Plants that run gates, diverters and dampers keep asking us for a self-contained electro-hydraulic linear actuator they can order from the catalogue. They have no hydraulic supply and won't run pipes, so all it gets is one 115 V, 60 Hz single-phase feed at 1/2 hp. I expect 300 a year. It should cost us no more than about $2,500 to build, and I don't want money tied up in tooling.

It has to push 7.9 kN and pull at least 4.5 kN over a 254 mm stroke, go fully out in 10 s or less, and do up to 20 strokes an hour. The load sometimes runs ahead of the drive, so it must come down under control, and it must stay put when the power fails. One person must then be able to move it through the full stroke by hand, against full load, in under five minutes. It stops itself at both ends, at points set on site, through the customer's reversing starter (115 V coils).

Plants want to fit their own spare motor, so take the NEMA 56C face: 114.3 mm spigot, four screws on 149.2 mm, 15.875 mm shaft. The unit goes on a pedestal top 200 mm along the rod by 230 mm across, with four 1/2 in bolts and open space below both ends. It follows the customer's lever 15 degrees up and down. The lever is 25 mm thick, with a 20 mm hole and a 22 mm end radius. Sites are never built to drawing, so give me 100 mm of length adjustment. Level, rod in, hand gear stowed and unplugged, it must fit 1.9 m long, 300 mm wide and 300 mm high. Keep it under 60 kg with oil. It works indoors in heavy dust, and fitters must be able to lift it out without touching the pedestal bolts.

# The design

**1. What half a horsepower must do**

- A 38.1 mm bore has 1,140 mm², so 7,920 N needs 6.95 MPa, about 70 bar. With a 25 mm rod the pulling side has 649 mm², which gives 4.5 kN at the same pressure.
- A 32 mm bore would need 98 bar from the pump. A 50 mm bore would need a pump 1.7 times as large, and a barrel about 60 mm across would crowd the oil drillings in a 100 mm block.
- The reliefs open at 78 bar, so the rod stalls at 8.9 kN. A parked rod can see 11.4 kN (decision 5), so I size the load path for that.
- Twenty strokes of 8 s at 373 W average 17 W even if all of it becomes heat. The 0.26 m² of tubes and blocks sheds that at about 7 K above the room, so no cooler is needed.

**2. One line from motor to pin**

- Motor, pump, blocks and cylinder share one axis. With the rod in, this takes about 1,660 mm of the 1,900 allowed.
- A motor beside the cylinder makes 165 + 102 = 267 mm. That leaves 33 mm for a junction box and socket that stand 66 mm off a side face.
- A motor on top makes 102 + 51 + 165 = 318 mm, which is too high.
- The reservoir is two 101.6 mm tubes, one round the pump and one round the cylinder. There are no hoses.

**3. The pivot is at the valve block**

- A tail pivot would send the thrust through a motor that the customer may swap. Trunnions at the valve block keep the motor out of the load path.
- At 102 mm above the mounting face, the body tips 20 degrees down and 22 up before it meets the 178 x 204 mm base.
- Each 42CrMo4 pin carries 5.7 kN at 10.7 mm from its collar. That is 61 N m on a 20 mm seat, or 78 MPa, and about 107 MPa in its 18 mm groove, before the notch's own effect.
- The pins slide out of screwed-on collars once a set screw is slackened, so the body lifts out while the base stays bolted down.

**4. Two drilled blocks instead of a casting**

- At 300 a year with no tooling money, the manifolds are sawn aluminium bar, cross-drilled. A casting would need patterns and still have to be drilled.
- One block 248 mm long would need 6 mm tank galleries over 120 mm deep from each end. Split into 153 and 95 mm, no gallery is drilled deeper than 99 mm.
- Steel blocks would add about 12 kg to a 53 kg unit and break the 60 kg limit.
- The pump block is 6061. The valve block is 7075, because the barrel's end presses on it at about 180 MPa (decision 7).

**5. Driving both ways, and holding with the power off**

- The gear pump turns either way, so reversing the motor reverses the rod. Two 18-tooth gears of module 1.25, 8.96 mm wide, move 2π x 1.25² x 18 x 8.96 = 1.58 cm³ a turn.
- At 1,725 rpm that is 45 cm³/s, or 40 mm/s without leakage. I expect 33 mm/s.
- The pump needs 1.75 N m at 6.95 MPa before friction, and the motor gives 2.06 N m.
- Plain pilot checks would hold the load, but a load that runs ahead makes them open and shut in jerks. A bought dual counterbalance valve lets oil out only as fast as the other side is fed.
- Set to 100 bar, it holds 11.4 kN of push and 6.5 kN of pull, then yields to heat or overload.

**6. Moving it by hand**

- A bought cartridge pump has a 16 mm plunger with 18 mm of stroke, so 3.6 cm³ a stroke. The full push stroke needs 290 cm³, which is 80 strokes.
- At 70 bar the plunger takes 1.4 kN on a 26 mm arm, so a hand 50 mm from the end of the unit's 240 mm bar must give 200 N.
- In a power cut nobody should have to look for that bar. It pushes lengthwise into two nylon clips on the pump block, between the level plug and a relief valve.
- A selector sends this oil to either side. Two ball checks keep it out of the gear pump.

**7. Four screws clamp the whole cylinder**

- Four M8 x 160 screws run from lugs on the outer tube, through the valve block, into the pump block. At 25 N m they give about 18 kN each, 72 kN in all.
- The outer tube stands 1 mm off the block. If it touched first, it would take the clamp load and leave the barrel loose.
- The barrel's thinnest ring, under its O-ring, has 367 mm², so it sees 196 MPa in S355.

**8. A rod that doesn't buckle or sag**

- Pivot to pin is 1,132 mm at full stroke. Taken as plain 25 mm rod over all that length, it buckles at 31 kN. That is 3.9 times the rated push, and cylinder makers ask for about 3.5.
- A 22 mm rod gives only 18.6 kN, or 2.3 times. With the stiffer barrel and extension counted in, and the sleeves clamped over the M18 thread, it still stops at about 24.5 kN, or 3.1 times; the 25 mm rod then gives 34 kN. The price is pull, which takes 69 bar for 4.5 kN instead of 59. Against the parked rod's 11.4 kN, 34 kN is only 3.0 times. That stays open: the counterbalance valve must be set to about 85 bar or the rod made stiffer.
- A 25 mm skirt on the piston keeps the piston band and the rod bush 71 mm apart, centre to centre, at full stroke.
- The clevis screws 110 mm along a threaded extension. At the shortest setting the extension ends 27 mm from the pin, clear of the lever's 22 mm end until the lever leans over 16 degrees toward the rod. The buyer must still say how far it leans. An extension 10 mm shorter would clear 35 degrees and still leave 100 mm of adjustment.

**9. Stopping where the site wants it**

- A follower bar above the rod carries a ramped dog past two limit switches that slide in a rail. Each switch breaks its own contactor coil.
- The dog's 30 degree ramps let a roller ride over it if someone pumps past the set point. Where the stroke is set short, the switch closes again beyond the dog and power can drive on, so switches that latch until the dog returns must replace these.
- The motor and both switches connect through one nine-pole socket.

**Making**

- Blocks: sawn, turned at the spigots, drilled and reamed.
- Reservoir tubes: lugs and bosses welded on first, sealing seats bored afterwards.
- Base, cheeks and brackets: laser-cut plate and sheet.
- Pump: cast-iron plates and a steel ring, milled and ground; gears hobbed, case-hardened and ground.
- Barrel, gland, piston, rod, extension and the hand pump's bar: turned; the barrel is honed, the rod ground and chromed.
- Bought: motor, coupling, hand pump, selector, counterbalance valve, switches, seals, bushes and tool clips.

**Assembly and service**

1. Weld the bracket and both tubes, then bore and paint them.
2. Fit valves and plugs to the washed blocks, and dowel the blocks together over their O-rings.
3. Seat barrel and transfer tube, push in piston and rod, slide on the outer tube, tighten its four screws and fit the gland.
4. Bolt the pump to its block, then add pump tube, adapter, coupling and motor.
5. Fit hand pump, selector, switch gear, extension, clevis and wiring, and push the hand pump's bar into its clips.
6. Lower the body into the bracket and slide in the pins. Fill, bleed, and set reliefs and switches.

**Check against the brief**

- 115 V, 1/2 hp, 56C face, no site pipes: met, 114.3 mm spigot, 149.2 mm circle, 15.875 mm bore.
- Push 7.9 kN: to be tested. Only 15% of the motor's torque is left for friction and back pressure. Pump friction alone may use that up; it must be worked out first, and the gears narrowed if it does.
- Pull 4.5 kN: to be tested. It takes 69 bar, or 1.74 of the motor's 2.06 N m before friction, and any back pressure in the blind end counts 1.8 times. Narrower gears would help here too.
- Stroke 254 mm: met, 254 mm between the piston's stops.
- Out in 10 s: to be tested; I expect 7.7 s. The pump may lose a third of its flow before this fails.
- 20 strokes an hour: met for heat in the oil; motor starts to be tested.
- Holding and controlled lowering: to be tested.
- By hand in five minutes: to be tested. Without leakage, 80 strokes at one every 3 s take 4 minutes. Each unit carries the 19 mm bar for the pump's socket, clipped on within the envelope.
- Stops set on site: met under power, open after pumping past one on a stroke set short (decision 9); the switches can also move up to 60 mm closer together for a shorter stroke.
- Pedestal and bolts: met, base 178 x 204 mm.
- Swing of 15 degrees: met, 20 down and 22 up. Oil pickup at both tilts is to be tested.
- Lever and 100 mm adjustment: met for size, 31 mm gap and 110 mm; the lever's lean is open (decision 8).
- Envelope: met, about 1,660 x 254 x 272 mm.
- Mass: met by estimate, 53 kg with oil.
- Dust: rod wiper, pressurised breather and sealed box; to be tested.
- Lift-out: met; the pedestal bolts stay tight, and the body hangs from its eye and a second sling at the clevis pin.
- Cost: not costed, so $2,500 isn't shown; parts and hours must be priced before release. Sawn stock, no casting tooling and bought valves serve it.

**Trade-offs I accept**

- The rod takes no side load from the plant. The unit's own weight already puts an estimated 0.9 kN on each guide at full stroke.
- The two check valves unscrew past the cheeks only with the rod tipped down 15 degrees or more; otherwise the body has to come out.
- The lifting eye is 283 mm behind the pivot, and hung from it alone the body tips, so a second sling must go round the clevis pin. With the rod in, that pin is 1,161 mm ahead of the eye and the centre of gravity an estimated 160 mm, so the sling carries about 6.5 of the body's 47 kg.

design.py (build123d, millimetres) builds the pieces and their assembly, and ends with product, the parts list, where each made piece names the folder of its shop programs. Its other words: bodies: what moves as one, the first standing still; joins: how the copies of a body hold; joints: a tree, each at 0 in the pose drawn; stops: copies that meet at the end of a range; loops: pins that close a linkage; couples: gears, screws, belts and cables; followers: pushed along until they touch; springs: their two ends; cables: drawn only; order: each copy with the way it comes from, and how far; show: about six seconds of the product at work; stands: false if it is held, hung or bolted down; mounted: what a wall, door or bench holds; carries: the load of its use; yearly: how many are made in a year; spec: the ratings, loads, sizes and flows of such a product; drives: what moves each axis; tools: tool points with their payload. Part 1 of 4:

FILE: design.py
"""Self-contained electro-hydraulic linear actuator: 115 V, 1/2 hp, 254 mm stroke, 7.9 kN at 70 bar.

A reversible gear pump lies in the reservoir behind two manifold blocks; the cylinder stands in front of them, inside
the second half of the reservoir. Side A (far, +y) feeds the blind end, side B (near, -y) the rod end.
On each side the oil goes from the pump through a pilot check to a work line, and from there through a counterbalance
valve to the cylinder. The reliefs and the hand pump's selector open into the work lines, so no load ever stands on them.
Stations are x from the trunnion; heights are z from the rod's axis. Round pieces are built along their own z.
"""

import math
from collections import namedtuple

from build123d import *


# ---------------------------------------------------------------- ways to state holes and turned outlines

Cut = namedtuple("Cut", "kind d depth pitch", defaults=[0, 0])  # drill, flat, ream, bore, tap, sink or lead
Hole = namedtuple("Hole", "at way cuts")  # the mouth, the way into the metal, the cuts from wide to narrow
Groove = namedtuple("Groove", "d start width")  # d is the floor's diameter
Thread = namedtuple("Thread", "d pitch start end")
Spring = namedtuple("Spring", "wire outer coils free fitted")

FRONT, REAR, FAR, NEAR, UP, DOWN = (1, 0, 0), (-1, 0, 0), (0, 1, 0), (0, -1, 0), (0, 0, 1), (0, 0, -1)
ON_BASE = (Align.CENTER, Align.CENTER, Align.MIN)
HANGING = (Align.CENTER, Align.CENTER, Align.MAX)
DRILL_POINT, LEAD_ANGLE = 140, 60  # included angles; an O-ring enters its bore over the second
COARSE = {4: 0.7, 5: 0.8, 6: 1, 8: 1.25, 10: 1.5, 12: 1.75}
TAP_DRILL = {4: 3.3, 5: 4.2, 6: 5, 8: 6.8, 10: 8.5}
M4_CLEAR, M5_CLEAR, M6_CLEAR = 4.5, 5.5, 6.6
EDGE_BREAK = 0.4  # on the manifolds, the tubes and the adapter, where a hand meets them


def drill(d, depth):
    return [Cut("drill", d, depth)]


def flat(d, depth):
    return [Cut("flat", d, depth)]


def sink(d):
    return [Cut("sink", d)]


def lead(d):
    return [Cut("lead", d)]


def tapped(d, depth, drilled, pitch=None):
    return [Cut("tap", d, depth, pitch or COARSE[d]), Cut("drill", d - pitch if pitch else TAP_DRILL[d], drilled)]


def reamed(d, depth, drilled):
    return [Cut("ream", d, depth), Cut("drill", d - 0.3, drilled)]


def seal_bore(d, depth, drilled):
    return lead(d + 1) + reamed(d, depth, drilled)


def bored(d, depth):
    return sink(d + 1.6) + [Cut("bore", d, depth)]


def polar(radius, angle):
    return radius * math.cos(math.radians(angle)), radius * math.sin(math.radians(angle))


def radial(angle, radius, z, cuts):
    """A hole that points at the axis of a round piece."""
    return Hole((*polar(radius, angle), z), (*polar(-1, angle), 0), cuts)


def stepped(start, *steps, edge=0.5, inside=False):
    """Corners (d, z) of a run of diameters, each given as (d, end); the corners that stand out are chamfered."""
    way, corners = (1 if inside else -1), []
    for k, (d, end) in enumerate(steps):
        drops = [way * (steps[n][0] - d) / 2 if 0 <= n < len(steps) else edge for n in (k - 1, k + 1)]
        first, last = (max(drop, 0) if drop < 1.3 * edge else edge for drop in drops)  # a low step is all chamfer
        for corner in ((d + 2 * way * first, start), (d, start + first), (d, end - last), (d + 2 * way * last, end)):
            if not corners or math.dist(corner, corners[-1]) > 1e-6:
                corners.append(corner)
        start = end
    return corners


def section(outside, bore=None):
    """Half the section of a round piece, to revolve about z."""
    bore = bore or [(0, outside[0][1]), (0, outside[-1][1])]
    return Face(Wire.make_polygon([(d / 2, 0, z) for d, z in outside + bore[::-1]]))


def grooves(rings, outer):
    return [Solid.revolve(section([(outer + 2, g.start), (outer + 2, g.start + g.width)], [(g.d, g.start), (g.d, g.start + g.width)]), 360, Axis.Z) for g in rings]


def recesses(rings):
    return [Solid.make_cylinder(g.d / 2, g.width, Plane.XY.offset(g.start)) for g in rings]


def drillings(holes):
    """What the tools take out of each hole; threads are plain, at the major diameter."""
    solids, cones = [], ("sink", "lead")
    for hole in holes:
        corners, z = [], 0 if hole.cuts[0].kind in cones else -1
        for cut, inner in zip(hole.cuts, [c.d for c in hole.cuts[1:]] + [0]):
            angle = {"sink": 90, "lead": LEAD_ANGLE, "drill": DRILL_POINT}.get(cut.kind)
            corners.append((cut.d, z))
            if cut.kind not in cones:
                z = cut.depth
                corners.append((cut.d, z))
            if angle:
                z += (cut.d - inner) / 2 / math.tan(math.radians(angle / 2))
        outline = Face(Wire.make_polygon([(0, 0, corners[0][1])] + [(d / 2, 0, depth) for d, depth in corners] + [(0, 0, z)]))
        solids.append(Solid.revolve(outline, 360, Axis.Z).moved(Location(Plane(hole.at, z_dir=hole.way)) * Rot(Z=37)))
    return solids


def nested(ball, rim):
    """How far a ball's centre stands from the plane of a round rim that it rests in."""
    return math.sqrt(ball**2 - rim**2) / 2


# ---------------------------------------------------------------- ratings and stations

STROKE, THRUST, SPEED, RELIEF_BAR = 254, 7920, 33, 78  # the rated push takes 70 bar
HOLDING_BAR, PILOT_RATIO = 100, 4.5  # of the counterbalance valves: the parked rod yields at 11.4 kN of push or 6.5 kN of pull
MOTOR_RPM, MOTOR_TORQUE = 1725, 2.06
OUT = 37  # how far the rod stands out of its inner end as drawn
AXIS = 102  # the rod's axis above the mounting face
MOTOR_X, PUMP_TUBE_X, PUMP_BLOCK_X, JOINT_X, CYLINDER_X, HEAD_END_X = -512, -435, -203, -50, 45, 327
LINK_X, EXTENSION_X, CLEVIS_X, PIN_X = 427, 461, 746, 915
FIT, SLIP = 0.06, 0.04  # come off the diameter of a sealed spigot, and of a locating one
CORNER_ANGLES, SQUARE_ANGLES = (45, 135, 225, 315), (0, 90, 180, 270)

# ---------------------------------------------------------------- foot bracket and trunnions

BASE_L, BASE_W, BASE_T, BASE_X, BASE_R = 178, 204, 12, 6, 3
BASE_HOLE, BASE_HOLES = 13.5, (90, 128)  # four 1/2 in bolts drop in between block and cheeks
CHEEK_T, CHEEK_Y, CHEEK_R, CHEEK_FOOT = 20, 80, 25, 92
CHEEK_H = AXIS - BASE_T
BUSH_OD, BUSH_L, BUSH_FLANGE, BUSH_T = 32, 20, 39, 3.5  # flanged sintered bush
CHEEK_BORE = Hole((0, 0, CHEEK_T), DOWN, bored(BUSH_OD, CHEEK_T + 1))
# A steel collar is screwed to each side of the valve block, and its pin slides out once a set screw is slackened. So the
# bracket can be bolted down first, and the body lifts out for service
TRUNNION_D, TRUNNION_L, TRUNNION_SEAT_D, TRUNNION_SEAT = 25, 45, 20, 20
TRUNNION_STEPS = ((TRUNNION_SEAT_D - SLIP, TRUNNION_SEAT), (TRUNNION_D - 0.08, TRUNNION_L))  # both ground
TRUNNION_OUTSIDE = stepped(0, *TRUNNION_STEPS)
TRUNNION_GROOVE = Groove(18, TRUNNION_SEAT / 2 - 3.25, 6.5)  # for the set screw
TRUNNION_HOLES = [Hole((0, 0, TRUNNION_L), DOWN, sink(11) + tapped(10, 15, 19))]  # to draw it by
COLLAR_D, COLLAR_L = 45, 25  # 0.7 of side play at each welded cheek
COLLAR_SPIGOT_D, COLLAR_SPIGOT_L, COLLAR_CIRCLE, COLLAR_SINK = 22, 4, 32.5, 6.5
COLLAR_OUTSIDE = stepped(-COLLAR_SPIGOT_L, (COLLAR_SPIGOT_D - SLIP, 0), (COLLAR_D, COLLAR_L))
COLLAR_SOCKET = Hole((0, 0, COLLAR_L), DOWN, sink(TRUNNION_SEAT_D + 0.6) + reamed(TRUNNION_SEAT_D, TRUNNION_SEAT + 1, TRUNNION_SEAT + 2))
COLLAR_SCREWS = [polar(COLLAR_CIRCLE / 2, a) for a in CORNER_ANGLES]
COLLAR_SCREW_HOLES = [Hole((*p, COLLAR_L), DOWN, flat(10.5, COLLAR_SINK) + drill(M6_CLEAR, COLLAR_L + 1)) for p in COLLAR_SCREWS]
COLLAR_HOLE = radial(0, COLLAR_D / 2, COLLAR_L - TRUNNION_SEAT / 2, tapped(6, 15.5, 17.5))


def cheek_shoulder():
    """Where the cheek's sloping side meets its round top."""
    lean = math.acos(CHEEK_R / math.hypot(CHEEK_FOOT / 2, CHEEK_H)) - math.atan2(CHEEK_H, CHEEK_FOOT / 2)
    return polar(CHEEK_R, math.degrees(lean))


def make_base_plate():
    with BuildPart() as plate:
        with BuildSketch():
            RectangleRounded(BASE_L, BASE_W, BASE_R)
            with Locations((-BASE_X, 0)), GridLocations(*BASE_HOLES, 2, 2):
                Circle(BASE_HOLE / 2, mode=Mode.SUBTRACT)
        extrude(amount=BASE_T)
    return plate.part


def make_cheek():
    x, y = cheek_shoulder()
    with BuildPart() as cheek:
        with BuildSketch():
            with BuildLine():
                Polyline((-x, y), (-CHEEK_FOOT / 2, -CHEEK_H), (CHEEK_FOOT / 2, -CHEEK_H), (x, y))
                ThreePointArc((x, y), (0, CHEEK_R), (-x, y))
            make_face()
        extrude(amount=CHEEK_T)
        add(drillings([CHEEK_BORE]), mode=Mode.SUBTRACT)
    return cheek.part


def make_trunnion_pin():
    with BuildPart() as pin:
        revolve(section(TRUNNION_OUTSIDE), axis=Axis.Z)
        add(grooves([TRUNNION_GROOVE], TRUNNION_SEAT_D) + drillings(TRUNNION_HOLES), mode=Mode.SUBTRACT)
    return pin.part


def make_trunnion_collar():
    with BuildPart() as collar:
        revolve(section(COLLAR_OUTSIDE), axis=Axis.Z)
        add(drillings([COLLAR_SOCKET, COLLAR_HOLE, *COLLAR_SCREW_HOLES]), mode=Mode.SUBTRACT)
    return collar.part


# ---------------------------------------------------------------- reservoir tubes, their lugs and bosses

TUBE_OD, TUBE_ID, TUBE_SEAT, TUBE_SEAT_L = 101.6, 92, 93, 14
SPIGOT_D, SPIGOT_L, SPIGOT_EDGE = TUBE_SEAT - FIT, 12, 1  # centres a tube on a block or the adapter
TUBE_RING = Groove(88.2, 4, 4)  # for an O-ring 88 x 3, from the spigot's root
LUG_D, LUG_L, LUG_HOLE = 19, 36, 9
LUG_R = (TUBE_OD + LUG_D) / 2
CORNERS = [polar(LUG_R, a) for a in CORNER_ANGLES]
ADAPTER_LUG_X, PUMP_LUG_X, CYLINDER_LUG_X = -419, -273, 56
LUG_THREAD = tapped(8, 22, 26)
LUG_OUTSIDE = stepped(0, (LUG_D, LUG_L))
BOSS_HOLE, BOSS_SPIGOT = 16, 15.8
FILL_X, EYE_X, LEVEL_X, LEVEL_ANGLE = -353, -283, -287, 155  # the level plug leaves 0.6 l of air over the oil
PORT_BOSS_H, EYE_BOSS_H = 2.5, 5
PORT_BOSS_OUTSIDE = stepped(-7, (BOSS_SPIGOT, 0), (20, PORT_BOSS_H))
PORT_BOSS_HOLES = [Hole((0, 0, PORT_BOSS_H), DOWN, tapped(10, 12, 14, 1))]
EYE_BOSS_OUTSIDE = stepped(-24, (BOSS_SPIGOT, 0), (25, EYE_BOSS_H))
EYE_BOSS_HOLES = [Hole((0, 0, EYE_BOSS_H), DOWN, tapped(10, 20, 24))]  # blind, so that no oil follows the thread
OUTER_TUBE_X = CYLINDER_X + 1  # it stands off the block, so that the lug screws clamp the barrel whatever the lengths add up to
PUMP_TUBE_L, OUTER_TUBE_L = PUMP_BLOCK_X - PUMP_TUBE_X, HEAD_END_X - OUTER_TUBE_X
HEAD_SEAT_L = 28  # the head is welded in, clocked to the lugs
PUMP_TUBE_SEATS, OUTER_TUBE_SEATS = (TUBE_SEAT_L, TUBE_SEAT_L), (TUBE_SEAT_L, HEAD_SEAT_L)  # rear and front; those that seal are bored after welding
PUMP_TUBE_HOLES = [radial(a, TUBE_OD / 2, x - PUMP_TUBE_X, drill(BOSS_HOLE, 8)) for x, a in ((FILL_X, 90), (LEVEL_X, LEVEL_ANGLE), (EYE_X, 90))]
SADDLE_X, SADDLE_L, SADDLE_NEAR, SADDLE_FAR, SADDLE_LIP = (94, 300), 22, -28, 23, 6
RAIL_Z, RAIL_W, RAIL_SCREW_Y = 62, 48, 6.5
SADDLE_LIP_Y = -RAIL_W / 2 - 0.1
SADDLE_HOLES = [Hole((s * RAIL_SCREW_Y, RAIL_Z, SADDLE_L / 2), NEAR, tapped(5, 15, 17)) for s in (-1, 1)]


def tube_bore(length, seats):
    rear, front = ([(TUBE_SEAT + 2 * SPIGOT_EDGE, 0), (TUBE_SEAT, SPIGOT_EDGE), (TUBE_SEAT, depth), (TUBE_ID, depth)] for depth in seats)
    return rear + [(d, length - z) for d, z in front[::-1]]


def tube_outside(length):
    return stepped(0, (TUBE_OD, length), edge=EDGE_BREAK)


def make_pump_tube():
    with BuildPart() as tube:
        revolve(section(tube_outside(PUMP_TUBE_L), tube_bore(PUMP_TUBE_L, PUMP_TUBE_SEATS)), axis=Axis.Z)
        add(drillings(PUMP_TUBE_HOLES), mode=Mode.SUBTRACT)
    return tube.part


def make_outer_tube():
    with BuildPart() as tube:
        revolve(section(tube_outside(OUTER_TUBE_L), tube_bore(OUTER_TUBE_L, OUTER_TUBE_SEATS)), axis=Axis.Z)
    return tube.part


def make_lug():
    with BuildPart() as lug:
        revolve(section(LUG_OUTSIDE), axis=Axis.Z)
        Cylinder(LUG_HOLE / 2, LUG_L, align=ON_BASE, mode=Mode.SUBTRACT)
    return lug.part


def make_port_boss():
    with BuildPart() as boss:
        revolve(section(PORT_BOSS_OUTSIDE), axis=Axis.Z)
        add(drillings(PORT_BOSS_HOLES), mode=Mode.SUBTRACT)
    return boss.part


def make_eye_boss():
    with BuildPart() as boss:
        revolve(section(EYE_BOSS_OUTSIDE), axis=Axis.Z)
        add(drillings(EYE_BOSS_HOLES), mode=Mode.SUBTRACT)
    return boss.part


def saddle_outline():
    with BuildSketch() as outline:
        with Locations((SADDLE_NEAR, 0)):
            Rectangle(SADDLE_FAR - SADDLE_NEAR, RAIL_Z + SADDLE_LIP, align=(Align.MIN, Align.MIN))
        Circle(TUBE_OD / 2, mode=Mode.SUBTRACT)
    return outline.sketch


def make_saddle():
    """Welded on the outer tube, whose axis is its z; the lip lines up the guide rail."""
    with BuildPart() as saddle:
        extrude(saddle_outline(), amount=SADDLE_L)
        with Locations((SADDLE_LIP_Y, RAIL_Z)):
            Box(2 * RAIL_W, SADDLE_LIP, SADDLE_L, align=Align.MIN, mode=Mode.SUBTRACT)
        add(drillings(SADDLE_HOLES), mode=Mode.SUBTRACT)
    return saddle.part


# ---------------------------------------------------------------- motor adapter

FACE_SPIGOT, FACE_CIRCLE, MOTOR_SHAFT_D, MOTOR_SHAFT_L, MOTOR_KEY = 114.3, 149.2, 15.875, 52.4, 4.76  # NEMA 56C
FACE_SCREW_D, FACE_SCREW_PITCH, FACE_SCREW_L, FACE_SCREW_GRIP = 9.525, 1.588, 38.1, 25  # 3/8-16 UNC
ADAPTER_D, ADAPTER_NOSE_D, ADAPTER_L = 168, 40, 98
ADAPTER_BODY = PUMP_TUBE_X - MOTOR_X
BELL_D, BELL_DEPTH, HUB_ROOM_D, HUB_ROOM_DEPTH = 104, 71, 50, 76
HUB_L, HUB_END_Z, HUB_SPACER_L = 20.6, 74.5, 5  # the pump's hub shuts the bearing's inner ring in, through a spacer
BEARING_OD, BEARING_W, BEARING_Z, CIRCLIP_T = 26, 8, HUB_END_Z + HUB_SPACER_L, 1.2  # 6000
SEAL_OD, SEAL_W, SEAL_Z, ADAPTER_THROAT = 22, 7, 90.5, 19
KEY_ANGLE, HUB_SCREW_Z = -67.5, HUB_END_Z - HUB_L / 2  # the weep hole underneath also lets a key reach the hub's set screw
ADAPTER_OUTSIDE = stepped(0, (ADAPTER_D, ADAPTER_BODY), (SPIGOT_D, ADAPTER_BODY + SPIGOT_L), (ADAPTER_NOSE_D, ADAPTER_L), edge=SPIGOT_EDGE)
ADAPTER_BORE = stepped(0, (FACE_SPIGOT + 0.05, 5), (BELL_D, BELL_DEPTH), (HUB_ROOM_D, HUB_ROOM_DEPTH), (BEARING_OD, BEARING_Z + BEARING_W), (ADAPTER_THROAT, SEAL_Z), (SEAL_OD, ADAPTER_L), inside=True)
ADAPTER_GROOVES = [TUBE_RING._replace(start=ADAPTER_BODY + TUBE_RING.start)]
ADAPTER_RECESSES = [Groove(27.2, BEARING_Z - 1.3, 1.3)]  # DIN 472
FACE_HOLES = [Hole((*polar(FACE_CIRCLE / 2, a), ADAPTER_BODY), DOWN, sink(15 + 2 * EDGE_BREAK) + flat(15, ADAPTER_BODY - FACE_SCREW_GRIP) + flat(10, ADAPTER_BODY + 0.5)) for a in CORNER_ANGLES]
ADAPTER_LUG_HOLES = [Hole((*polar(LUG_R, a), ADAPTER_BODY), DOWN, LUG_THREAD) for a in SQUARE_ANGLES]
WEEP_HOLE = radial(KEY_ANGLE, ADAPTER_D / 2, HUB_SCREW_Z, drill(10, 34))
MOTOR_CLIP_SEAT = radial(0, ADAPTER_D / 2, 40, tapped(5, 11, 14))


def make_motor_adapter():
    with BuildPart() as adapter:
        revolve(section(ADAPTER_OUTSIDE, ADAPTER_BORE), axis=Axis.Z)
        add(grooves(ADAPTER_GROOVES, SPIGOT_D) + recesses(ADAPTER_RECESSES), mode=Mode.SUBTRACT)
        add(drillings(FACE_HOLES + ADAPTER_LUG_HOLES + [WEEP_HOLE, MOTOR_CLIP_SEAT]), mode=Mode.SUBTRACT)
    return adapter.part


# ---------------------------------------------------------------- gear pump, 1.6 cm3 a turn

MODULE, TEETH, GEAR_W, BACKLASH, PRESSURE_ANGLE = 1.25, 18, 8.96, 0.08, 20
CENTRES, GEAR_OD = MODULE * TEETH, MODULE * (TEETH + 2)
JOURNAL, JOURNAL_FIT, PUMP_BUSH_OD, PUMP_BUSH_L = 10, 0.03, 12, 12
KEY_B, KEY_L, KEY_SINK, KEY_ROOM = 3, 8, 1.8, 1.4  # DIN 6885
PORT_PLATE_T, RING_T, COVER_T, SCREEN_T = 14, 9, 18, 0.8
PUMP_W, PUMP_TOP, PUMP_BOTTOM, PUMP_TOP_R, PUMP_BOTTOM_R = 54, 21, -41, 6, 16
PUMP_FACE_X = PUMP_BLOCK_X - SPIGOT_L
RING_X = PUMP_FACE_X - PORT_PLATE_T - RING_T
PORT_Y, PORT_Z = 17.5, -CENTRES / 2
SHAFTS, PORTS = [(0, 0), (0, -CENTRES)], [(PORT_Y, PORT_Z), (-PORT_Y, PORT_Z)]
PUMP_SCREWS, PUMP_DOWELS = [(y, z) for z in (12, -29) for y in (20, -20)], [(21, 1), (-21, 1)]
PUMP_DOWEL_D, PUMP_DOWEL_L, PUMP_DOWEL_SEAT = 5, 40, 8  # they reach into the block, and line the shaft up with the adapter's bearing
POCKET_D, PORT_SLOT_W = GEAR_OD + 0.1, 5
DRAIN_W, DRAIN_DEPTH, NOTCH_W, NOTCH_Z = 4, 1.5, 8, -38  # shaft leakage and the low tank gallery open to the reservoir
NOTCH_DEPTH = 8  # from the block's side; the notch's floor closes the idler's pocket
TRAP_W, TRAP_DEPTH, TRAP_END = 3, 1, 8  # a groove on each side of the mesh lets out the oil that the teeth trap
TRAP_LAND = round(math.pi * MODULE * math.cos(math.radians(PRESSURE_ANGLE)) ** 2, 1)  # one base pitch, so that the ports are never joined
TRAP_GROOVES = [[(side * y, PORT_Z) for y in ((TRAP_LAND + TRAP_W) / 2, TRAP_END)] for side in (1, -1)]
SUCTION_BALL, SUCTION_SEAT, SUCTION_POCKET = 7, 4.5, 7
GEAR_KEY_Z, SHAFT_GAP = 16.5, 2  # from the shaft's end, which stands clear of the block
DRIVE_SHAFT_D, IDLER_L = 12, 34
SHAFT_END_X = PUMP_FACE_X - SHAFT_GAP
HUB_KEY_Z = SHAFT_END_X - MOTOR_X - HUB_SCREW_Z
DRIVE_SHAFT_STEPS = ((JOURNAL - JOURNAL_FIT, 42), (DRIVE_SHAFT_D, SHAFT_END_X - MOTOR_X - BEARING_Z - BEARING_W), (JOURNAL, 240))
DRIVE_SHAFT_OUTSIDE = stepped(0, *DRIVE_SHAFT_STEPS)
IDLER_OUTSIDE = stepped(0, (JOURNAL - JOURNAL_FIT, IDLER_L))


def stack_holes(thickness):
    """Screw and dowel holes, which go through all three plates of the pump."""
    return [Hole((*p, thickness), DOWN, drill(M6_CLEAR, thickness + 1)) for p in PUMP_SCREWS] + [Hole((*p, thickness), DOWN, sink(PUMP_DOWEL_D + 0.6) + reamed(PUMP_DOWEL_D, thickness + 1, thickness + 2)) for p in PUMP_DOWELS]


def bush_holes(thickness):
    return [Hole((*p, thickness), DOWN, sink(PUMP_BUSH_OD + 0.8) + reamed(PUMP_BUSH_OD, thickness + 1, thickness + 2)) for p in SHAFTS]


PORT_PLATE_HOLES = stack_holes(PORT_PLATE_T) + bush_holes(PORT_PLATE_T) + [Hole((*p, PORT_PLATE_T), DOWN, drill(6, PORT_PLATE_T + 1)) for p in PORTS]
GEAR_RING_HOLES = stack_holes(RING_T) + [Hole((*p, RING_T), DOWN, [Cut("bore", POCKET_D, RING_T + 1)]) for p in SHAFTS]
COVER_HOLES = stack_holes(COVER_T) + bush_holes(COVER_T) + [Hole((*p, COVER_T), DOWN, flat(8.5, SUCTION_POCKET) + drill(SUCTION_SEAT, COVER_T + 1)) for p in PORTS]
SLIT_W, SLIT_PITCH, SLIT_LENGTHS, SCREEN_SHAFT_HOLE = 0.8, 2, (8, 10, 11, 10, 8), 13
SCREEN_ROOMS = [Hole((*p, 0), UP, flat(13, 2)) for p in PORTS]


def pump_outline():
    with BuildSketch() as outline:
        with Locations((0, (PUMP_TOP + PUMP_BOTTOM) / 2)):
            Rectangle(PUMP_W, PUMP_TOP - PUMP_BOTTOM)
        fillet(outline.vertices().group_by(Axis.Y)[0], PUMP_BOTTOM_R)
        fillet(outline.vertices().group_by(Axis.Y)[-1], PUMP_TOP_R)
    return outline.sketch


def trap_grooves(face):
    with BuildSketch(Plane.XY.offset(face)) as slots:
        for start, end in TRAP_GROOVES:
            SlotCenterPoint(((start[0] + end[0]) / 2, PORT_Z), end, TRAP_W)
    return slots.sketch


def make_port_plate():
    with BuildPart() as plate:
        extrude(pump_outline(), amount=PORT_PLATE_T)
        with BuildSketch(Plane.XY.offset(PORT_PLATE_T)):
            with Locations((0, NOTCH_Z - 5)):
                SlotCenterToCenter(10, NOTCH_W, rotation=90)
        extrude(amount=-NOTCH_DEPTH, mode=Mode.SUBTRACT)
        with BuildSketch(Plane.XY.offset(PORT_PLATE_T)):
            with Locations((0, NOTCH_Z / 2)):
                SlotCenterToCenter(-NOTCH_Z, DRAIN_W, rotation=90)
        extrude(amount=-DRAIN_DEPTH, mode=Mode.SUBTRACT)
        extrude(trap_grooves(0), amount=TRAP_DEPTH, mode=Mode.SUBTRACT)
        add(drillings(PORT_PLATE_HOLES), mode=Mode.SUBTRACT)
    return plate.part


def make_gear_ring():
    with BuildPart() as ring:
        extrude(pump_outline(), amount=RING_T)
        with BuildSketch():  # leads both ports to the mesh, and cages the suction balls
            with Locations((0, PORT_Z)):
                SlotCenterToCenter(2 * PORT_Y, PORT_SLOT_W)
        extrude(amount=RING_T, mode=Mode.SUBTRACT)
        add(drillings(GEAR_RING_HOLES), mode=Mode.SUBTRACT)
    return ring.part


def make_pump_cover():
    with BuildPart() as cover:
        extrude(pump_outline(), amount=COVER_T)
        extrude(trap_grooves(COVER_T), amount=-TRAP_DEPTH, mode=Mode.SUBTRACT)
        add(drillings(COVER_HOLES + SCREEN_ROOMS), mode=Mode.SUBTRACT)
    return cover.part


def screen_slits():
    """Middle and length of each slit over the two suction ports."""
    return [((y, z + k * SLIT_PITCH), length) for y, z in PORTS for k, length in zip(range(-2, 3), SLIT_LENGTHS)]


def make_suction_screen():
    with BuildPart() as screen:
        with BuildSketch():
            add(pump_outline())
            with Locations(*PUMP_SCREWS):
                Circle(M6_CLEAR / 2, mode=Mode.SUBTRACT)
            with Locations(*SHAFTS):
                Circle(SCREEN_SHAFT_HOLE / 2, mode=Mode.SUBTRACT)
            for middle, length in screen_slits():
                with Locations(middle):
                    SlotOverall(length, SLIT_W, mode=Mode.SUBTRACT)
        extrude(amount=SCREEN_T)
    return screen.part


def make_pump_gear():
    pitch, tip, root = CENTRES / 2, GEAR_OD / 2, CENTRES / 2 - 1.25 * MODULE
    base = pitch * math.cos(math.radians(PRESSURE_ANGLE))

    def unrolled(r):
        angle = math.acos(min(base / r, 1))
        return math.degrees(math.tan(angle) - angle)

    def half_tooth(r):
        return 90 / TEETH - math.degrees(BACKLASH / 2 / pitch) + unrolled(pitch) - unrolled(r)

    flank = [(r, half_tooth(r)) for r in (base, pitch, tip)]
    foot, gap = (root + 0.35 * MODULE, half_tooth(base)), 180 / TEETH
    with BuildPart() as gear:
        with BuildSketch():
            with BuildLine():
                for middle in (k * 360 / TEETH for k in range(TEETH)):
                    rising, falling = ([polar(r, middle + side * a) for r, a in (foot, *flank)] for side in (-1, 1))
                    for points in (rising, falling):
                        Line(*points[:2])
                        ThreePointArc(*points[1:])
                    ThreePointArc(rising[-1], polar(tip, middle), falling[-1])
                    ThreePointArc(falling[0], polar(root, middle + gap), polar(foot[0], middle + 2 * gap - foot[1]))
            make_face()
            Circle(JOURNAL / 2, mode=Mode.SUBTRACT)
            Rectangle(JOURNAL / 2 + KEY_ROOM, KEY_B, align=(Align.MIN, Align.CENTER), mode=Mode.SUBTRACT)
        extrude(amount=GEAR_W)
    return gear.part


def keyways(*stations):
    with BuildSketch(Plane.YZ.offset(JOURNAL / 2 - KEY_SINK)) as slots:
        with Locations(*[(0, z) for z in stations]):
            SlotOverall(KEY_L, KEY_B, rotation=90)
    return slots.sketch


def make_drive_shaft():
    with BuildPart() as shaft:
        revolve(section(DRIVE_SHAFT_OUTSIDE), axis=Axis.Z)
        extrude(keyways(GEAR_KEY_Z, HUB_KEY_Z), amount=KEY_B, mode=Mode.SUBTRACT)
    return shaft.part


def make_idler_shaft():
    with BuildPart() as shaft:
        revolve(section(IDLER_OUTSIDE), axis=Axis.Z)
        extrude(keyways(GEAR_KEY_Z), amount=KEY_B, mode=Mode.SUBTRACT)
    return shaft.part


# ---------------------------------------------------------------- pilot checks, reliefs and pilot piston

# The checks shut the gear pump off while the hand pump works; the pilot piston opens the return side's for the motor.
BLOCK = 101.6
HALF = BLOCK / 2
RING_H, THIN_RING_H = 1.5, 1  # copper sealing rings, over and up to M10
VALVE_AF, VALVE_HEAD, VALVE_THREAD_END, VALVE_LAND_END = 22, 6, -12.5, -31  # z from under the hexagon
VALVE_PITCH, VALVE_RING_Z, SMALL_RING_W = 1.5, -29.1, 2.1
CHECK_THREAD, PILOT_D, CHECK_TIP_D, CHECK_TIP_END = 16, 13, 8.5, -36.5
CHECK_BALL, CHECK_SEAT, CHECK_SEAT_Z, CHECK_LIFT = 8, 5.5, -23, 2
RELIEF_THREAD, RELIEF_NOSE, RELIEF_BALL, RELIEF_SEAT, RELIEF_SEAT_Z, RELIEF_LIFT = 14, 11, 5, 2.5, -24, 1
PLUG_L = 8
CHECK_SEAT_OD, RELIEF_SEAT_OD, SEAT_L, SEAT_PRESS = 8, 6, 5, 0.025  # hardened and ground rings, pressed down to a shoulder
CHECK_BALL_Z, RELIEF_BALL_Z = CHECK_SEAT_Z + nested(CHECK_BALL, CHECK_SEAT), RELIEF_SEAT_Z + nested(RELIEF_BALL, RELIEF_SEAT)
CHECK_SPRING = Spring(0.6, 7.5, 8, 27, 16.63)  # cracks at 2 bar
CHECK_SPRING_Z = VALVE_HEAD + THIN_RING_H - PLUG_L - CHECK_SPRING.fitted
RELIEF_SPRING = Spring(1, 6, 7, 18.3, 15)  # 38 N on the seat: 78 bar
RELIEF_SPRING_Z = RELIEF_BALL_Z + nested(RELIEF_BALL, RELIEF_SPRING.outer - 2 * RELIEF_SPRING.wire)
ADJUSTER_L, LOCK_NUT_H = 25, 4
LOCK_NUT_Z = VALVE_HEAD + THIN_RING_H
HEX_CORNERS = VALVE_AF / math.cos(math.radians(30))
HEX_HEAD = [(VALVE_AF - 1, 0), (HEX_CORNERS + 0.2, 1.3), (HEX_CORNERS + 0.2, VALVE_HEAD - 1.3), (VALVE_AF - 1, VALVE_HEAD)]
CHECK_OUTSIDE = stepped(CHECK_TIP_END, (CHECK_TIP_D, VALVE_LAND_END), (PILOT_D - FIT, VALVE_THREAD_END), (CHECK_THREAD, 0))[:-2] + [(CHECK_THREAD, 0)] + HEX_HEAD
RELIEF_OUTSIDE = stepped(VALVE_LAND_END, (RELIEF_NOSE - FIT, VALVE_THREAD_END), (RELIEF_THREAD, 0))[:-2] + [(RELIEF_THREAD, 0)] + HEX_HEAD
CHECK_NECK = Groove(11.4, -25, 10)  # the work line's oil flows round it
CHECK_GROOVES = [Groove(PILOT_D - 2.4, VALVE_RING_Z, SMALL_RING_W), CHECK_NECK, Groove(CHECK_THREAD - 2.2, -3, 3)]
RELIEF_GROOVES = [Groove(RELIEF_NOSE - 2.4, VALVE_RING_Z, SMALL_RING_W), Groove(RELIEF_THREAD - 2.2, -3, 3)]
CHECK_THREADS, RELIEF_THREADS = ([Thread(d, VALVE_PITCH, VALVE_THREAD_END, -3)] for d in (CHECK_THREAD, RELIEF_THREAD))
BALL_ROOM_D, CHECK_FLOOR, RELIEF_FLOOR = 9, VALVE_HEAD - CHECK_SEAT_Z, VALVE_HEAD - RELIEF_SEAT_Z


def seat_pocket(d, floor):
    return [Cut("ream", d, floor + SEAT_L - 0.7)] + flat(d - 0.3, floor + SEAT_L)


def seat_outside(d):
    """Its sealing face is at z = 0; the thin end leads it in."""
    return [(d - 0.5, -SEAT_L), (d - 0.5, 1 - SEAT_L), (d + SEAT_PRESS, 1.5 - SEAT_L), (d + SEAT_PRESS, 0)]


CHECK_ROOM = flat(BALL_ROOM_D, CHECK_FLOOR) + seat_pocket(CHECK_SEAT_OD, CHECK_FLOOR)
CHECK_HOLES = [Hole((0, 0, VALVE_HEAD), DOWN, [Cut("tap", 10, 9.5, 1)] + CHECK_ROOM + drill(CHECK_SEAT, VALVE_HEAD - CHECK_TIP_END + 1))]
RELIEF_HOLES = [Hole((0, 0, VALVE_HEAD), DOWN, [Cut("tap", 8, 15, 1.25)] + flat(TAP_DRILL[8], RELIEF_FLOOR) + seat_pocket(RELIEF_SEAT_OD, RELIEF_FLOOR))]
RELIEF_INLET = Hole((0, 0, VALVE_LAND_END), UP, drill(3, RELIEF_SEAT_Z - SEAT_L - VALVE_LAND_END + 1))
CHECK_CROSS_HOLES = [radial(0, CHECK_NECK.d / 2, CHECK_SEAT_Z + 2.5, drill(4, PILOT_D)), radial(90, CHECK_TIP_D / 2, CHECK_TIP_END + 2.7, drill(3, CHECK_TIP_D + 1))]
RELIEF_CROSS_HOLES = [radial(0, RELIEF_NOSE / 2, RELIEF_SEAT_Z + 2, drill(3, RELIEF_NOSE + 1))]
PILOT_TRAVEL, PILOT_PIN_D = 3.5, 3
PILOT_LAND = HALF + RING_H + CHECK_TIP_END - PILOT_TRAVEL
PILOT_PIN = round(HALF + RING_H + CHECK_BALL_Z - CHECK_BALL / 2 + CHECK_LIFT - PILOT_TRAVEL, 1)
PILOT_END = [(PILOT_PIN_D + 1.6, PILOT_LAND), (PILOT_PIN_D, PILOT_LAND + 0.8), (PILOT_PIN_D, PILOT_PIN - 0.3), (PILOT_PIN_D - 0.6, PILOT_PIN)]  # eased at its root for the quench
PILOT_OUTSIDE = [(d, -z) for d, z in PILOT_END[::-1]] + stepped(-PILOT_LAND, (PILOT_D - 0.03, PILOT_LAND), edge=0.3) + PILOT_END
# Retracting, the piston moves toward side A, its -z; the groove then meets the tank port and spills side A's surplus.
PILOT_GROOVE = Groove(7.5, 2.75, 2.5)
PILOT_HOLES = [Hole((s * 4.2, 0, -PILOT_LAND), UP, drill(2.5, PILOT_LAND + 4)) for s in (-1, 1)]


def valve_body(outside, rings, holes):
    with BuildPart() as body:
        with BuildSketch(Plane.XY.offset(outside[0][1])):
            RegularPolygon(VALVE_AF / 2, 6, major_radius=False)
        extrude(amount=VALVE_HEAD - outside[0][1])
        revolve(section(outside), axis=Axis.Z, mode=Mode.INTERSECT)
        add(grooves(rings, CHECK_THREAD), mode=Mode.SUBTRACT)
        add(drillings(holes), mode=Mode.SUBTRACT)
    return body.part


def make_check_body():
    return valve_body(CHECK_OUTSIDE, CHECK_GROOVES, CHECK_HOLES + CHECK_CROSS_HOLES)


def make_relief_body():
    return valve_body(RELIEF_OUTSIDE, RELIEF_GROOVES, [*RELIEF_HOLES, RELIEF_INLET, *RELIEF_CROSS_HOLES])


def valve_seat(outside, bore):
    with BuildPart() as seat:
        revolve(section(seat_outside(outside)), axis=Axis.Z)
        Cylinder(bore / 2, SEAT_L, align=HANGING, mode=Mode.SUBTRACT)
    return seat.part


def make_check_seat():
    return valve_seat(CHECK_SEAT_OD, CHECK_SEAT)


def make_relief_seat():
    return valve_seat(RELIEF_SEAT_OD, RELIEF_SEAT)


def make_pilot_piston():
    with BuildPart() as piston:
        revolve(section(PILOT_OUTSIDE), axis=Axis.Z)
        with BuildSketch(Plane.XZ):
            with Locations(((PILOT_GROOVE.d + PILOT_D) / 2, PILOT_GROOVE.start + PILOT_GROOVE.width / 2)):
                SlotOverall(PILOT_D, PILOT_GROOVE.width)
        revolve(axis=Axis.Z, mode=Mode.SUBTRACT)
        add(drillings(PILOT_HOLES), mode=Mode.SUBTRACT)
    return piston.part


def make_ring(bore, outside, height):
    with BuildPart() as ring:
        with BuildSketch():
            Circle(outside / 2)
            Circle(bore / 2, mode=Mode.SUBTRACT)
        extrude(amount=height)
    return ring.part


def make_check_spring():
    return make_ring(CHECK_SPRING.outer - 2 * CHECK_SPRING.wire, CHECK_SPRING.outer, CHECK_SPRING.fitted)


def make_relief_spring():
    return make_ring(RELIEF_SPRING.outer - 2 * RELIEF_SPRING.wire, RELIEF_SPRING.outer, RELIEF_SPRING.fitted)


# ---------------------------------------------------------------- manifold blocks

PUMP_BLOCK_L = JOINT_X - PUMP_BLOCK_X
FRONT_FACE_X = CYLINDER_X + SPIGOT_L
WORK_Y, PILOT_X, PILOT_Z = 32, -38, -26  # with the rod tipped down, both checks unscrew past the cheeks
RELIEF_X, RELIEF_Z = 22, 29.5
WORK_LINES = [(WORK_Y, PILOT_Z), (-WORK_Y, PILOT_Z)]  # A and B: they join check, relief, selector and counterbalance valve
HOLDING_X, LOAD_Y, HOLDING_SCREW_X = -RELIEF_X, 9, 16  # the counterbalance valve's row of ports, under the block
HOLDING_SCREWS = [(x * HOLDING_SCREW_X, y * WORK_Y) for x in (-1, 1) for y in (-1, 1)]
TANK_HIGH, TANK_LOW, VENT = (-30, 25), (0, -38.5), (30, 25)  # the first two join both halves of the reservoir
BLOCK_DOWELS, BLOCK_DOWEL_D, BLOCK_DOWEL_L = [(40, 0), (-40, 0)], 6, 16
BARREL_X, BARREL_SEAT, TRANSFER_SEAT, TRANSFER_SEAT_L = -14, 47, 11, 14
TRANSFER_AT = (-11, -34)
BREATHER_X, BLEED_X, BLEED_Z = 14, 26, -30
PLATE_SCREW_X, PLATE_SCREW_Z = (-36, 38), 33
FACE_RING_DEPTH = 1.5
FACE_RING = flat(13, FACE_RING_DEPTH)  # for an O-ring 9 x 2
DOWEL_PLAY = 0.1  # the dowels are pressed into the valve block, and the pump block slips over both
DOWEL_SEAT, DOWEL_SOCKET = (sink(BLOCK_DOWEL_D + 0.8) + reamed(d, 8.5, 10.5) for d in (BLOCK_DOWEL_D, BLOCK_DOWEL_D + DOWEL_PLAY))
CARTRIDGE_THREAD = 22
HAND_PUMP_X, HAND_RELIEF_X, SELECTOR_X, SELECTOR_Z, GAUGE_X, TOP_PLUG_X = 19, 42, 60, 6, 116, 25  # from the pump block's rear shoulder
HAND_LINE, RISER_Y = (11, 32), 13.5
HAND_PUMP_NOSE, SELECTOR_LANDS = 16, ((19, 41.5), (17.5, 57), (16, 66))
VALVE_PLATE_X, VALVE_PLATE_L, VALVE_PLATE_W, VALVE_PLATE_T, VALVE_PLATE_R = 95, 100, 80, 19, 1
VALVE_PLATE_SCREWS = [(x, y) for x in (-33, 0, 33) for y in (-25, 0, 25)]
BOX_X, BOX_Z, BOX_SCREW_PITCH = 60, -17, 80


def plugged(depth):
    """A gallery closed by a flush taper plug, DIN 906 M8 x 1."""
    return tapped(8, 10.5, depth, 1)


def port(beyond):
    """An M10 x 1 port, sealed on a copper ring."""
    return tapped(10, 9, 12, 1) + beyond


def cavity(d):
    return tapped(d, 14, 23.5, VALVE_PITCH)


# Each check's thread and seal bore are cut from its own face; the near one's runs on for the pilot piston.
CHECK_PORTS = [Hole((PILOT_X, s * HALF, PILOT_Z), (0, -s, 0), cavity(CHECK_THREAD) + seal_bore(PILOT_D, depth, depth + 2)) for s, depth in ((1, 31), (-1, 68))]
RELIEF_PORTS = [
    Hole((RELIEF_X, -HALF, RELIEF_Z), FAR, cavity(RELIEF_THREAD) + seal_bore(RELIEF_NOSE, 31, 33) + drill(6, HALF + PORT_Y + 1)),  # extend
    Hole((-RELIEF_X, -HALF, RELIEF_Z), FAR, cavity(RELIEF_THREAD) + seal_bore(RELIEF_NOSE, 31, 37)),  # retract
]
RELIEF_RISER = drill(6.5, 75)
GAUGE_PORT = Hole((HOLDING_X, -PORT_Y, HALF), DOWN, port(RELIEF_RISER))  # work line B to its relief
BREATHER_PORT = Hole((BREATHER_X, VENT[0], HALF), DOWN, port(drill(5, HALF - VENT[1])))
BLEED_PORT = Hole((BLEED_X, -HALF, BLEED_Z), FAR, port(drill(6.5, HALF + TRANSFER_AT[0])))  # bleeds the rod end
VALVE_BLOCK_PLUGS = [
    *[Hole((PILOT_X, y, HALF), DOWN, plugged(74)) for y, _ in PORTS],  # pump to each check
    *[Hole((HOLDING_X, s * HALF, PILOT_Z), (0, -s, 0), plugged(HALF - PORT_Y)) for s in (1, -1)],  # each work line to its relief's riser
    Hole((HOLDING_X, PORT_Y, HALF), DOWN, plugged(13) + RELIEF_RISER),  # A's riser
    Hole((FRONT_FACE_X, PORT_Y, RELIEF_Z), REAR, plugged(FRONT_FACE_X - HOLDING_X + 1)),  # and on to its relief; the plug lies in the reservoir
    Hole((0, -HALF, RELIEF_Z), FAR, plugged(22)),  # flushes the reliefs' outlet
]
HOLDING_PORTS = [
    *[Hole((HOLDING_X, y, -HALF), UP, FACE_RING + drill(5, HALF + z)) for y, z in WORK_LINES],
    Hole((HOLDING_X, LOAD_Y, -HALF), UP, FACE_RING + drill(5, HALF - 2)),  # to the blind end
    Hole((HOLDING_X, -LOAD_Y, -HALF), UP, FACE_RING + drill(5, HALF + TRANSFER_AT[1])),  # to the transfer tube
    Hole((PILOT_X, 0, -HALF), UP, FACE_RING + drill(3, 21)),  # the valve's vent, and the pilot piston's tank port
]
HOLDING_SEATS = [Hole((HOLDING_X + x, y, -HALF), UP, tapped(5, 11.5, 13)) for x, y in HOLDING_SCREWS]
TRUNNION_SEATS = [Hole((0, s * HALF, 0), (0, -s, 0), sink(COLLAR_SPIGOT_D + 0.8) + reamed(COLLAR_SPIGOT_D, COLLAR_SPIGOT_L + 1, COLLAR_SPIGOT_L + 2)) for s in (1, -1)]
COLLAR_SEATS = [Hole((x, s * HALF, z), (0, -s, 0), tapped(6, 13.5, 15.5)) for s in (1, -1) for x, z in COLLAR_SCREWS]
PLATE_SEATS = [Hole((x, HALF, PLATE_SCREW_Z), NEAR, tapped(6, 12, 15)) for x in PLATE_SCREW_X]
BARREL_SOCKET = Hole((FRONT_FACE_X, 0, 0), REAR, bored(BARREL_SEAT, FRONT_FACE_X - BARREL_X) + drill(22, FRONT_FACE_X - BARREL_X + 17))  # with room for the piston nut
SWITCH_CLIP_SEAT = Hole((30, HALF, -20), NEAR, tapped(5, 9, 11))
VALVE_BLOCK_HOLES = [
    *CHECK_PORTS, *RELIEF_PORTS, GAUGE_PORT, BREATHER_PORT, BLEED_PORT, *VALVE_BLOCK_PLUGS,
    *HOLDING_PORTS, *HOLDING_SEATS, *TRUNNION_SEATS, *COLLAR_SEATS, *PLATE_SEATS, SWITCH_CLIP_SEAT,
    *[Hole((JOINT_X, *p), FRONT, drill(6.5, PILOT_X - JOINT_X + 1)) for p in PORTS],
    *[Hole((JOINT_X, *p), FRONT, drill(7, HOLDING_X - JOINT_X + 2)) for p in WORK_LINES],
    *[Hole((JOINT_X, *p), FRONT, drill(6, 60)) for p in (TANK_HIGH, TANK_LOW)],
    *[Hole((JOINT_X, *p), FRONT, drill(8.8, CYLINDER_X - JOINT_X + 1)) for p in CORNERS],
    *[Hole((JOINT_X, *p), FRONT, DOWEL_SEAT) for p in BLOCK_DOWELS],
    *[Hole((FRONT_FACE_X, *p), REAR, drill(6, 49)) for p in (TANK_HIGH, TANK_LOW, VENT)],
    Hole((FRONT_FACE_X, *TRANSFER_AT), REAR, seal_bore(TRANSFER_SEAT, TRANSFER_SEAT_L + 1, TRANSFER_SEAT_L + 3) + drill(7, FRONT_FACE_X - HOLDING_X + 3)),
]

HAND_PUMP_PORT = Hole((HAND_PUMP_X, 0, HALF), DOWN, cavity(CARTRIDGE_THREAD) + seal_bore(HAND_PUMP_NOSE, 35, 37) + drill(8, HALF - TANK_LOW[1]))
HAND_RELIEF_PORT = Hole((HAND_RELIEF_X, HALF, RELIEF_Z), NEAR, cavity(RELIEF_THREAD) + seal_bore(RELIEF_NOSE, 31, 33) + drill(6, HALF - HAND_LINE[0] + 1))
SELECTOR_PORT = Hole((SELECTOR_X, -HALF, SELECTOR_Z), FAR, cavity(CARTRIDGE_THREAD) + [c for d, depth in SELECTOR_LANDS for c in seal_bore(d, depth - 1, depth)] + drill(7.5, HALF + WORK_Y + 4))
PUMP_BLOCK_PLUGS = [
    Hole((-SPIGOT_L, *HAND_LINE), FRONT, plugged(SELECTOR_X + SPIGOT_L + 3)),  # hand pump to the valve plate
    Hole((SELECTOR_X, WORK_Y, -HALF), UP, plugged(HALF + SELECTOR_Z)),  # selector to work line A
    Hole((SELECTOR_X, -WORK_Y, -HALF), UP, plugged(HALF)),  # to work line B
    Hole((SELECTOR_X, 0, -HALF), UP, tapped(8, 12, 14.5, 1) + drill(5, HALF)),  # to the tank
    Hole((GAUGE_X, -HALF, PORT_Z), FAR, plugged(HALF - PORT_Y)),  # gauge points
    Hole((GAUGE_X, -HALF, PILOT_Z), FAR, plugged(HALF - WORK_Y)),
    Hole((TOP_PLUG_X, TANK_HIGH[0], HALF), DOWN, plugged(HALF - TANK_HIGH[1])),  # lets the air out of the upper tank gallery
]
PUMP_PORTS = [Hole((-SPIGOT_L, *p), FRONT, FACE_RING + drill(7.5, 84)) for p in PORTS]
JOINT_PORTS = [
    *[Hole((PUMP_BLOCK_L, *p), REAR, FACE_RING + drill(7.5, 84)) for p in PORTS],
    *[Hole((PUMP_BLOCK_L, *p), REAR, FACE_RING + drill(8.5, 99)) for p in (*WORK_LINES, TANK_HIGH, TANK_LOW)],
]
RISERS = [Hole((SELECTOR_X, RISER_Y, HALF), DOWN, FACE_RING + drill(5, 20)), Hole((SELECTOR_X, -RISER_Y, HALF), DOWN, FACE_RING + drill(5, 38))]
VALVE_PLATE_SEATS = [Hole((VALVE_PLATE_X + x, y, HALF), DOWN, tapped(6, 13, 16)) for x, y in VALVE_PLATE_SCREWS]
BOX_SEATS = [Hole((BOX_X + s * BOX_SCREW_PITCH / 2, HALF, BOX_Z), NEAR, tapped(5, 11, 13.5)) for s in (-1, 1)]
HAND_CLIP_X, HAND_CLIP_Z = (36, 112), 19.5  # from here the clips hold the hand pump's bar between the selector and the lugs
HAND_BAR_SEATS = [Hole((x, -HALF, HAND_CLIP_Z), FAR, tapped(5, 9, 11)) for x in HAND_CLIP_X]
PUMP_BLOCK_HOLES = [
    HAND_PUMP_PORT, HAND_RELIEF_PORT, SELECTOR_PORT, *PUMP_BLOCK_PLUGS, *PUMP_PORTS, *JOINT_PORTS, *RISERS, *VALVE_PLATE_SEATS, *BOX_SEATS, *HAND_BAR_SEATS,
    Hole((-SPIGOT_L, *VENT), FRONT, drill(6, SPIGOT_L + HAND_RELIEF_X + 3)),  # the hand pump's relief to the reservoir
    *[Hole((-SPIGOT_L, *p), FRONT, drill(6, 68)) for p in (TANK_HIGH, TANK_LOW)],
    *[Hole((-SPIGOT_L, *p), FRONT, tapped(6, 15.5, 18.5)) for p in PUMP_SCREWS],
    *[Hole((-SPIGOT_L, *p), FRONT, sink(PUMP_DOWEL_D + 0.6) + reamed(PUMP_DOWEL_D, PUMP_DOWEL_SEAT + 1, PUMP_DOWEL_SEAT + 3)) for p in PUMP_DOWELS],
    *[Hole((0, *p), FRONT, LUG_THREAD) for p in CORNERS],
    *[Hole((PUMP_BLOCK_L, *p), REAR, LUG_THREAD) for p in CORNERS],
    *[Hole((PUMP_BLOCK_L, *p), REAR, DOWEL_SOCKET) for p in BLOCK_DOWELS],
]

# The plate on top leads the hand pump's oil round to its delivery check, and down to the selector.
RISER_X, CROSS_X, GALLERY_Z = SELECTOR_X - VALVE_PLATE_X, 42, VALVE_PLATE_T / 2
VALVE_PLATE_PORTS = [
    Hole((-VALVE_PLATE_L / 2, -RISER_Y, GALLERY_Z), FRONT, [Cut("tap", 10, 9, 1)] + CHECK_ROOM + drill(CHECK_SEAT, 62)),
    Hole((-VALVE_PLATE_L / 2, RISER_Y, GALLERY_Z), FRONT, [Cut("tap", 10, 9, 1)] + drill(9, CROSS_X + VALVE_PLATE_L / 2 + 2)),
]
VALVE_PLATE_PLUGS = [
    Hole((CROSS_X, -VALVE_PLATE_W / 2, GALLERY_Z), FAR, tapped(8, 10, 12, 1) + drill(5, VALVE_PLATE_W / 2 + RISER_Y)),
    Hole((VALVE_PLATE_L / 2, -RISER_Y, GALLERY_Z), REAR, tapped(8, 10, 12, 1) + drill(CHECK_SEAT, 42)),
]

VALVE_PLATE_HOLES = [
    *VALVE_PLATE_PORTS, *VALVE_PLATE_PLUGS,
    *[Hole((RISER_X, s * RISER_Y, 0), UP, drill(5, GALLERY_Z)) for s in (-1, 1)],
    *[Hole((*p, 0), UP, drill(M6_CLEAR, VALVE_PLATE_T + 1)) for p in VALVE_PLATE_SCREWS],
]


def spigot(x, way):
    with BuildPart() as boss:
        revolve(section([(SPIGOT_D, 0)] + stepped(0, (SPIGOT_D, SPIGOT_L), edge=SPIGOT_EDGE)[2:]), axis=Axis.Z)
        add(grooves([TUBE_RING], SPIGOT_D), mode=Mode.SUBTRACT)
    return boss.part.moved(Location(Plane((x, 0, 0), z_dir=way)))


def make_valve_block():
    with BuildPart() as block:
        with BuildSketch(Plane.YZ.offset(JOINT_X)):
            Rectangle(BLOCK, BLOCK)
        extrude(amount=CYLINDER_X - JOINT_X)
        chamfer(block.edges(), EDGE_BREAK)
        add(spigot(CYLINDER_X, FRONT))
        add(drillings([BARREL_SOCKET, *VALVE_BLOCK_HOLES]), mode=Mode.SUBTRACT)
    return block.part


def make_pump_block():
    with BuildPart() as block:
        with BuildSketch(Plane.YZ):
            Rectangle(BLOCK, BLOCK)
        extrude(amount=PUMP_BLOCK_L)
        chamfer(block.edges(), EDGE_BREAK)
        add(spigot(0, REAR))
        add(drillings(PUMP_BLOCK_HOLES), mode=Mode.SUBTRACT)
    return block.part


def valve_plate_outline():
    with BuildSketch() as outline:
        RectangleRounded(VALVE_PLATE_L, VALVE_PLATE_W, VALVE_PLATE_R)
    return outline.sketch


def make_valve_plate():
    with BuildPart() as plate:
        extrude(valve_plate_outline(), amount=VALVE_PLATE_T)
        chamfer(plate.edges().filter_by(Plane.XY), EDGE_BREAK)
        add(drillings(VALVE_PLATE_HOLES), mode=Mode.SUBTRACT)
    return plate.part


# ---------------------------------------------------------------- cylinder

BORE, ROD_D, ROD_FIT, ROD_CHROME = 38.1, 25, 0.03, 0.02
ROD_GROUND = ROD_D - ROD_FIT - 2 * ROD_CHROME
PISTON_L, PISTON_SPIGOT, BAND_T, BAND_W = 26, 14, 1.5, 9.7
STOP_TUBE_D, STOP_TUBE_L = 32, 25  # a skirt on the piston keeps its band 71 from the rod bush at full stroke
PISTON_X = BARREL_X + OUT
GLAND_X = BARREL_X + PISTON_L + STOP_TUBE_L + STROKE
BARREL_OD, RING_W, BARREL_RING_Z = 48, 2.7, 3.5
OIL_RECESS_X, HEAD_SHOULDER = GLAND_X + 3, 7  # the lug screws clamp the barrel against the head's shoulder, behind its oil recess
BARREL_L = OIL_RECESS_X - HEAD_SHOULDER - BARREL_X
BARREL_OUTSIDE = stepped(0, (BARREL_SEAT - FIT, FRONT_FACE_X - BARREL_X + 2), (BARREL_OD, BARREL_L - 14), (BARREL_SEAT - FIT, BARREL_L))
BARREL_BORE = stepped(0, (BORE, BARREL_L), edge=1, inside=True)
BARREL_GROOVES = [Groove(BARREL_SEAT - 3.2, z, RING_W) for z in (BARREL_RING_Z, BARREL_L - BARREL_RING_Z - RING_W)]
HEAD_SOCKET, HEAD_REAR_D, GLAND_SEAT, GLAND_THREAD, GLAND_PITCH = 12, 91, 39, 42, 1.5
HEAD_X = BARREL_X + BARREL_L - HEAD_SOCKET
HEAD_L = HEAD_END_X - HEAD_X
OIL_RECESS = Groove(72, HEAD_SOCKET + HEAD_SHOULDER, 5)  # takes the transfer tube's oil to the rod end
HEAD_THREADS = [Thread(GLAND_THREAD, GLAND_PITCH, OIL_RECESS.start + 16, HEAD_L)]
HEAD_OUTSIDE = stepped(0, (HEAD_REAR_D, HEAD_L - HEAD_SEAT_L), (SPIGOT_D, HEAD_L), edge=1)
GLAND_SEAT_END, RING_LEAD_L, RING_LEAD_ANGLE = HEAD_THREADS[0].start - 3, 2, 20  # each O-ring enters the head over a cone, ISO 3601-2
RING_LEAD = 2 * RING_LEAD_L * math.tan(math.radians(RING_LEAD_ANGLE))
BARREL_LEAD_IN = [(BARREL_SEAT + RING_LEAD, 0), (BARREL_SEAT, RING_LEAD_L)]
GLAND_LEAD_IN = [(GLAND_SEAT, GLAND_SEAT_END - RING_LEAD_L), (GLAND_SEAT + RING_LEAD, GLAND_SEAT_END)]
HEAD_BORE = [
    *BARREL_LEAD_IN, (BARREL_SEAT, HEAD_SOCKET),
    (GLAND_SEAT + 1, HEAD_SOCKET), (GLAND_SEAT, HEAD_SOCKET + 0.5), *GLAND_LEAD_IN,
    (GLAND_THREAD, GLAND_SEAT_END), (GLAND_THREAD, HEAD_L - 0.5), (GLAND_THREAD + 1, HEAD_L),
]
HEAD_RECESSES = [OIL_RECESS, Groove(GLAND_THREAD + 0.4, GLAND_SEAT_END, 3)]
TRANSFER_SOCKET, TRANSFER_FUNNEL = 10, 15  # the lug screws clock the head as it comes on, and the funnel finds the tube's end
HEAD_FEED_HOLE = Hole((*TRANSFER_AT, 0), UP, lead(TRANSFER_FUNNEL) + reamed(TRANSFER_SEAT, TRANSFER_SOCKET + 0.5, TRANSFER_SOCKET + 1.5) + drill(6, OIL_RECESS.start + 4))
TRANSFER_X, TRANSFER_OD, TRANSFER_ID, TRANSFER_TIP = FRONT_FACE_X - TRANSFER_SEAT_L, 12, 6, 7.3
TRANSFER_L = HEAD_X + TRANSFER_SOCKET - TRANSFER_X
TRANSFER_OUTSIDE = stepped(0, (TRANSFER_SEAT - FIT, TRANSFER_SEAT_L), (TRANSFER_OD, TRANSFER_L - TRANSFER_TIP), (TRANSFER_SEAT - FIT, TRANSFER_L))  # it floats between the two cones
TRANSFER_GROOVES = [Groove(TRANSFER_SEAT - 2.4, z, SMALL_RING_W) for z in (3, TRANSFER_L - 3 - SMALL_RING_W)]
GLAND_FLANGE_Z, GLAND_L, GLAND_FLANGE_D = HEAD_END_X - GLAND_X, 46, 52
GLAND_THREADS = [Thread(GLAND_THREAD, GLAND_PITCH, 19, GLAND_FLANGE_Z - 3)]
ROD_BUSH_OD, ROD_BUSH_L, WIPER_Z, WIPER_OD, GLAND_THROAT = 28, 25, 41, 33, ROD_D + 0.4
ROD_BUSH_Z = WIPER_Z - ROD_BUSH_L  # as far out as it goes
ROD_SEAL_GROOVE = Groove(31, 5, 5)
GLAND_OUTSIDE = stepped(0, (35, 8.5), (GLAND_SEAT - FIT, GLAND_THREADS[0].start), (GLAND_THREAD, GLAND_FLANGE_Z), (GLAND_FLANGE_D, GLAND_L))
GLAND_BORE = stepped(0, (GLAND_THROAT, ROD_BUSH_Z), (ROD_BUSH_OD, WIPER_Z), (WIPER_OD, GLAND_L), edge=0.3, inside=True)
GLAND_GROOVES = [Groove(GLAND_SEAT - 3.2, 10.3, RING_W), Groove(GLAND_THREAD - 2.2, GLAND_FLANGE_Z - 3, 3)]
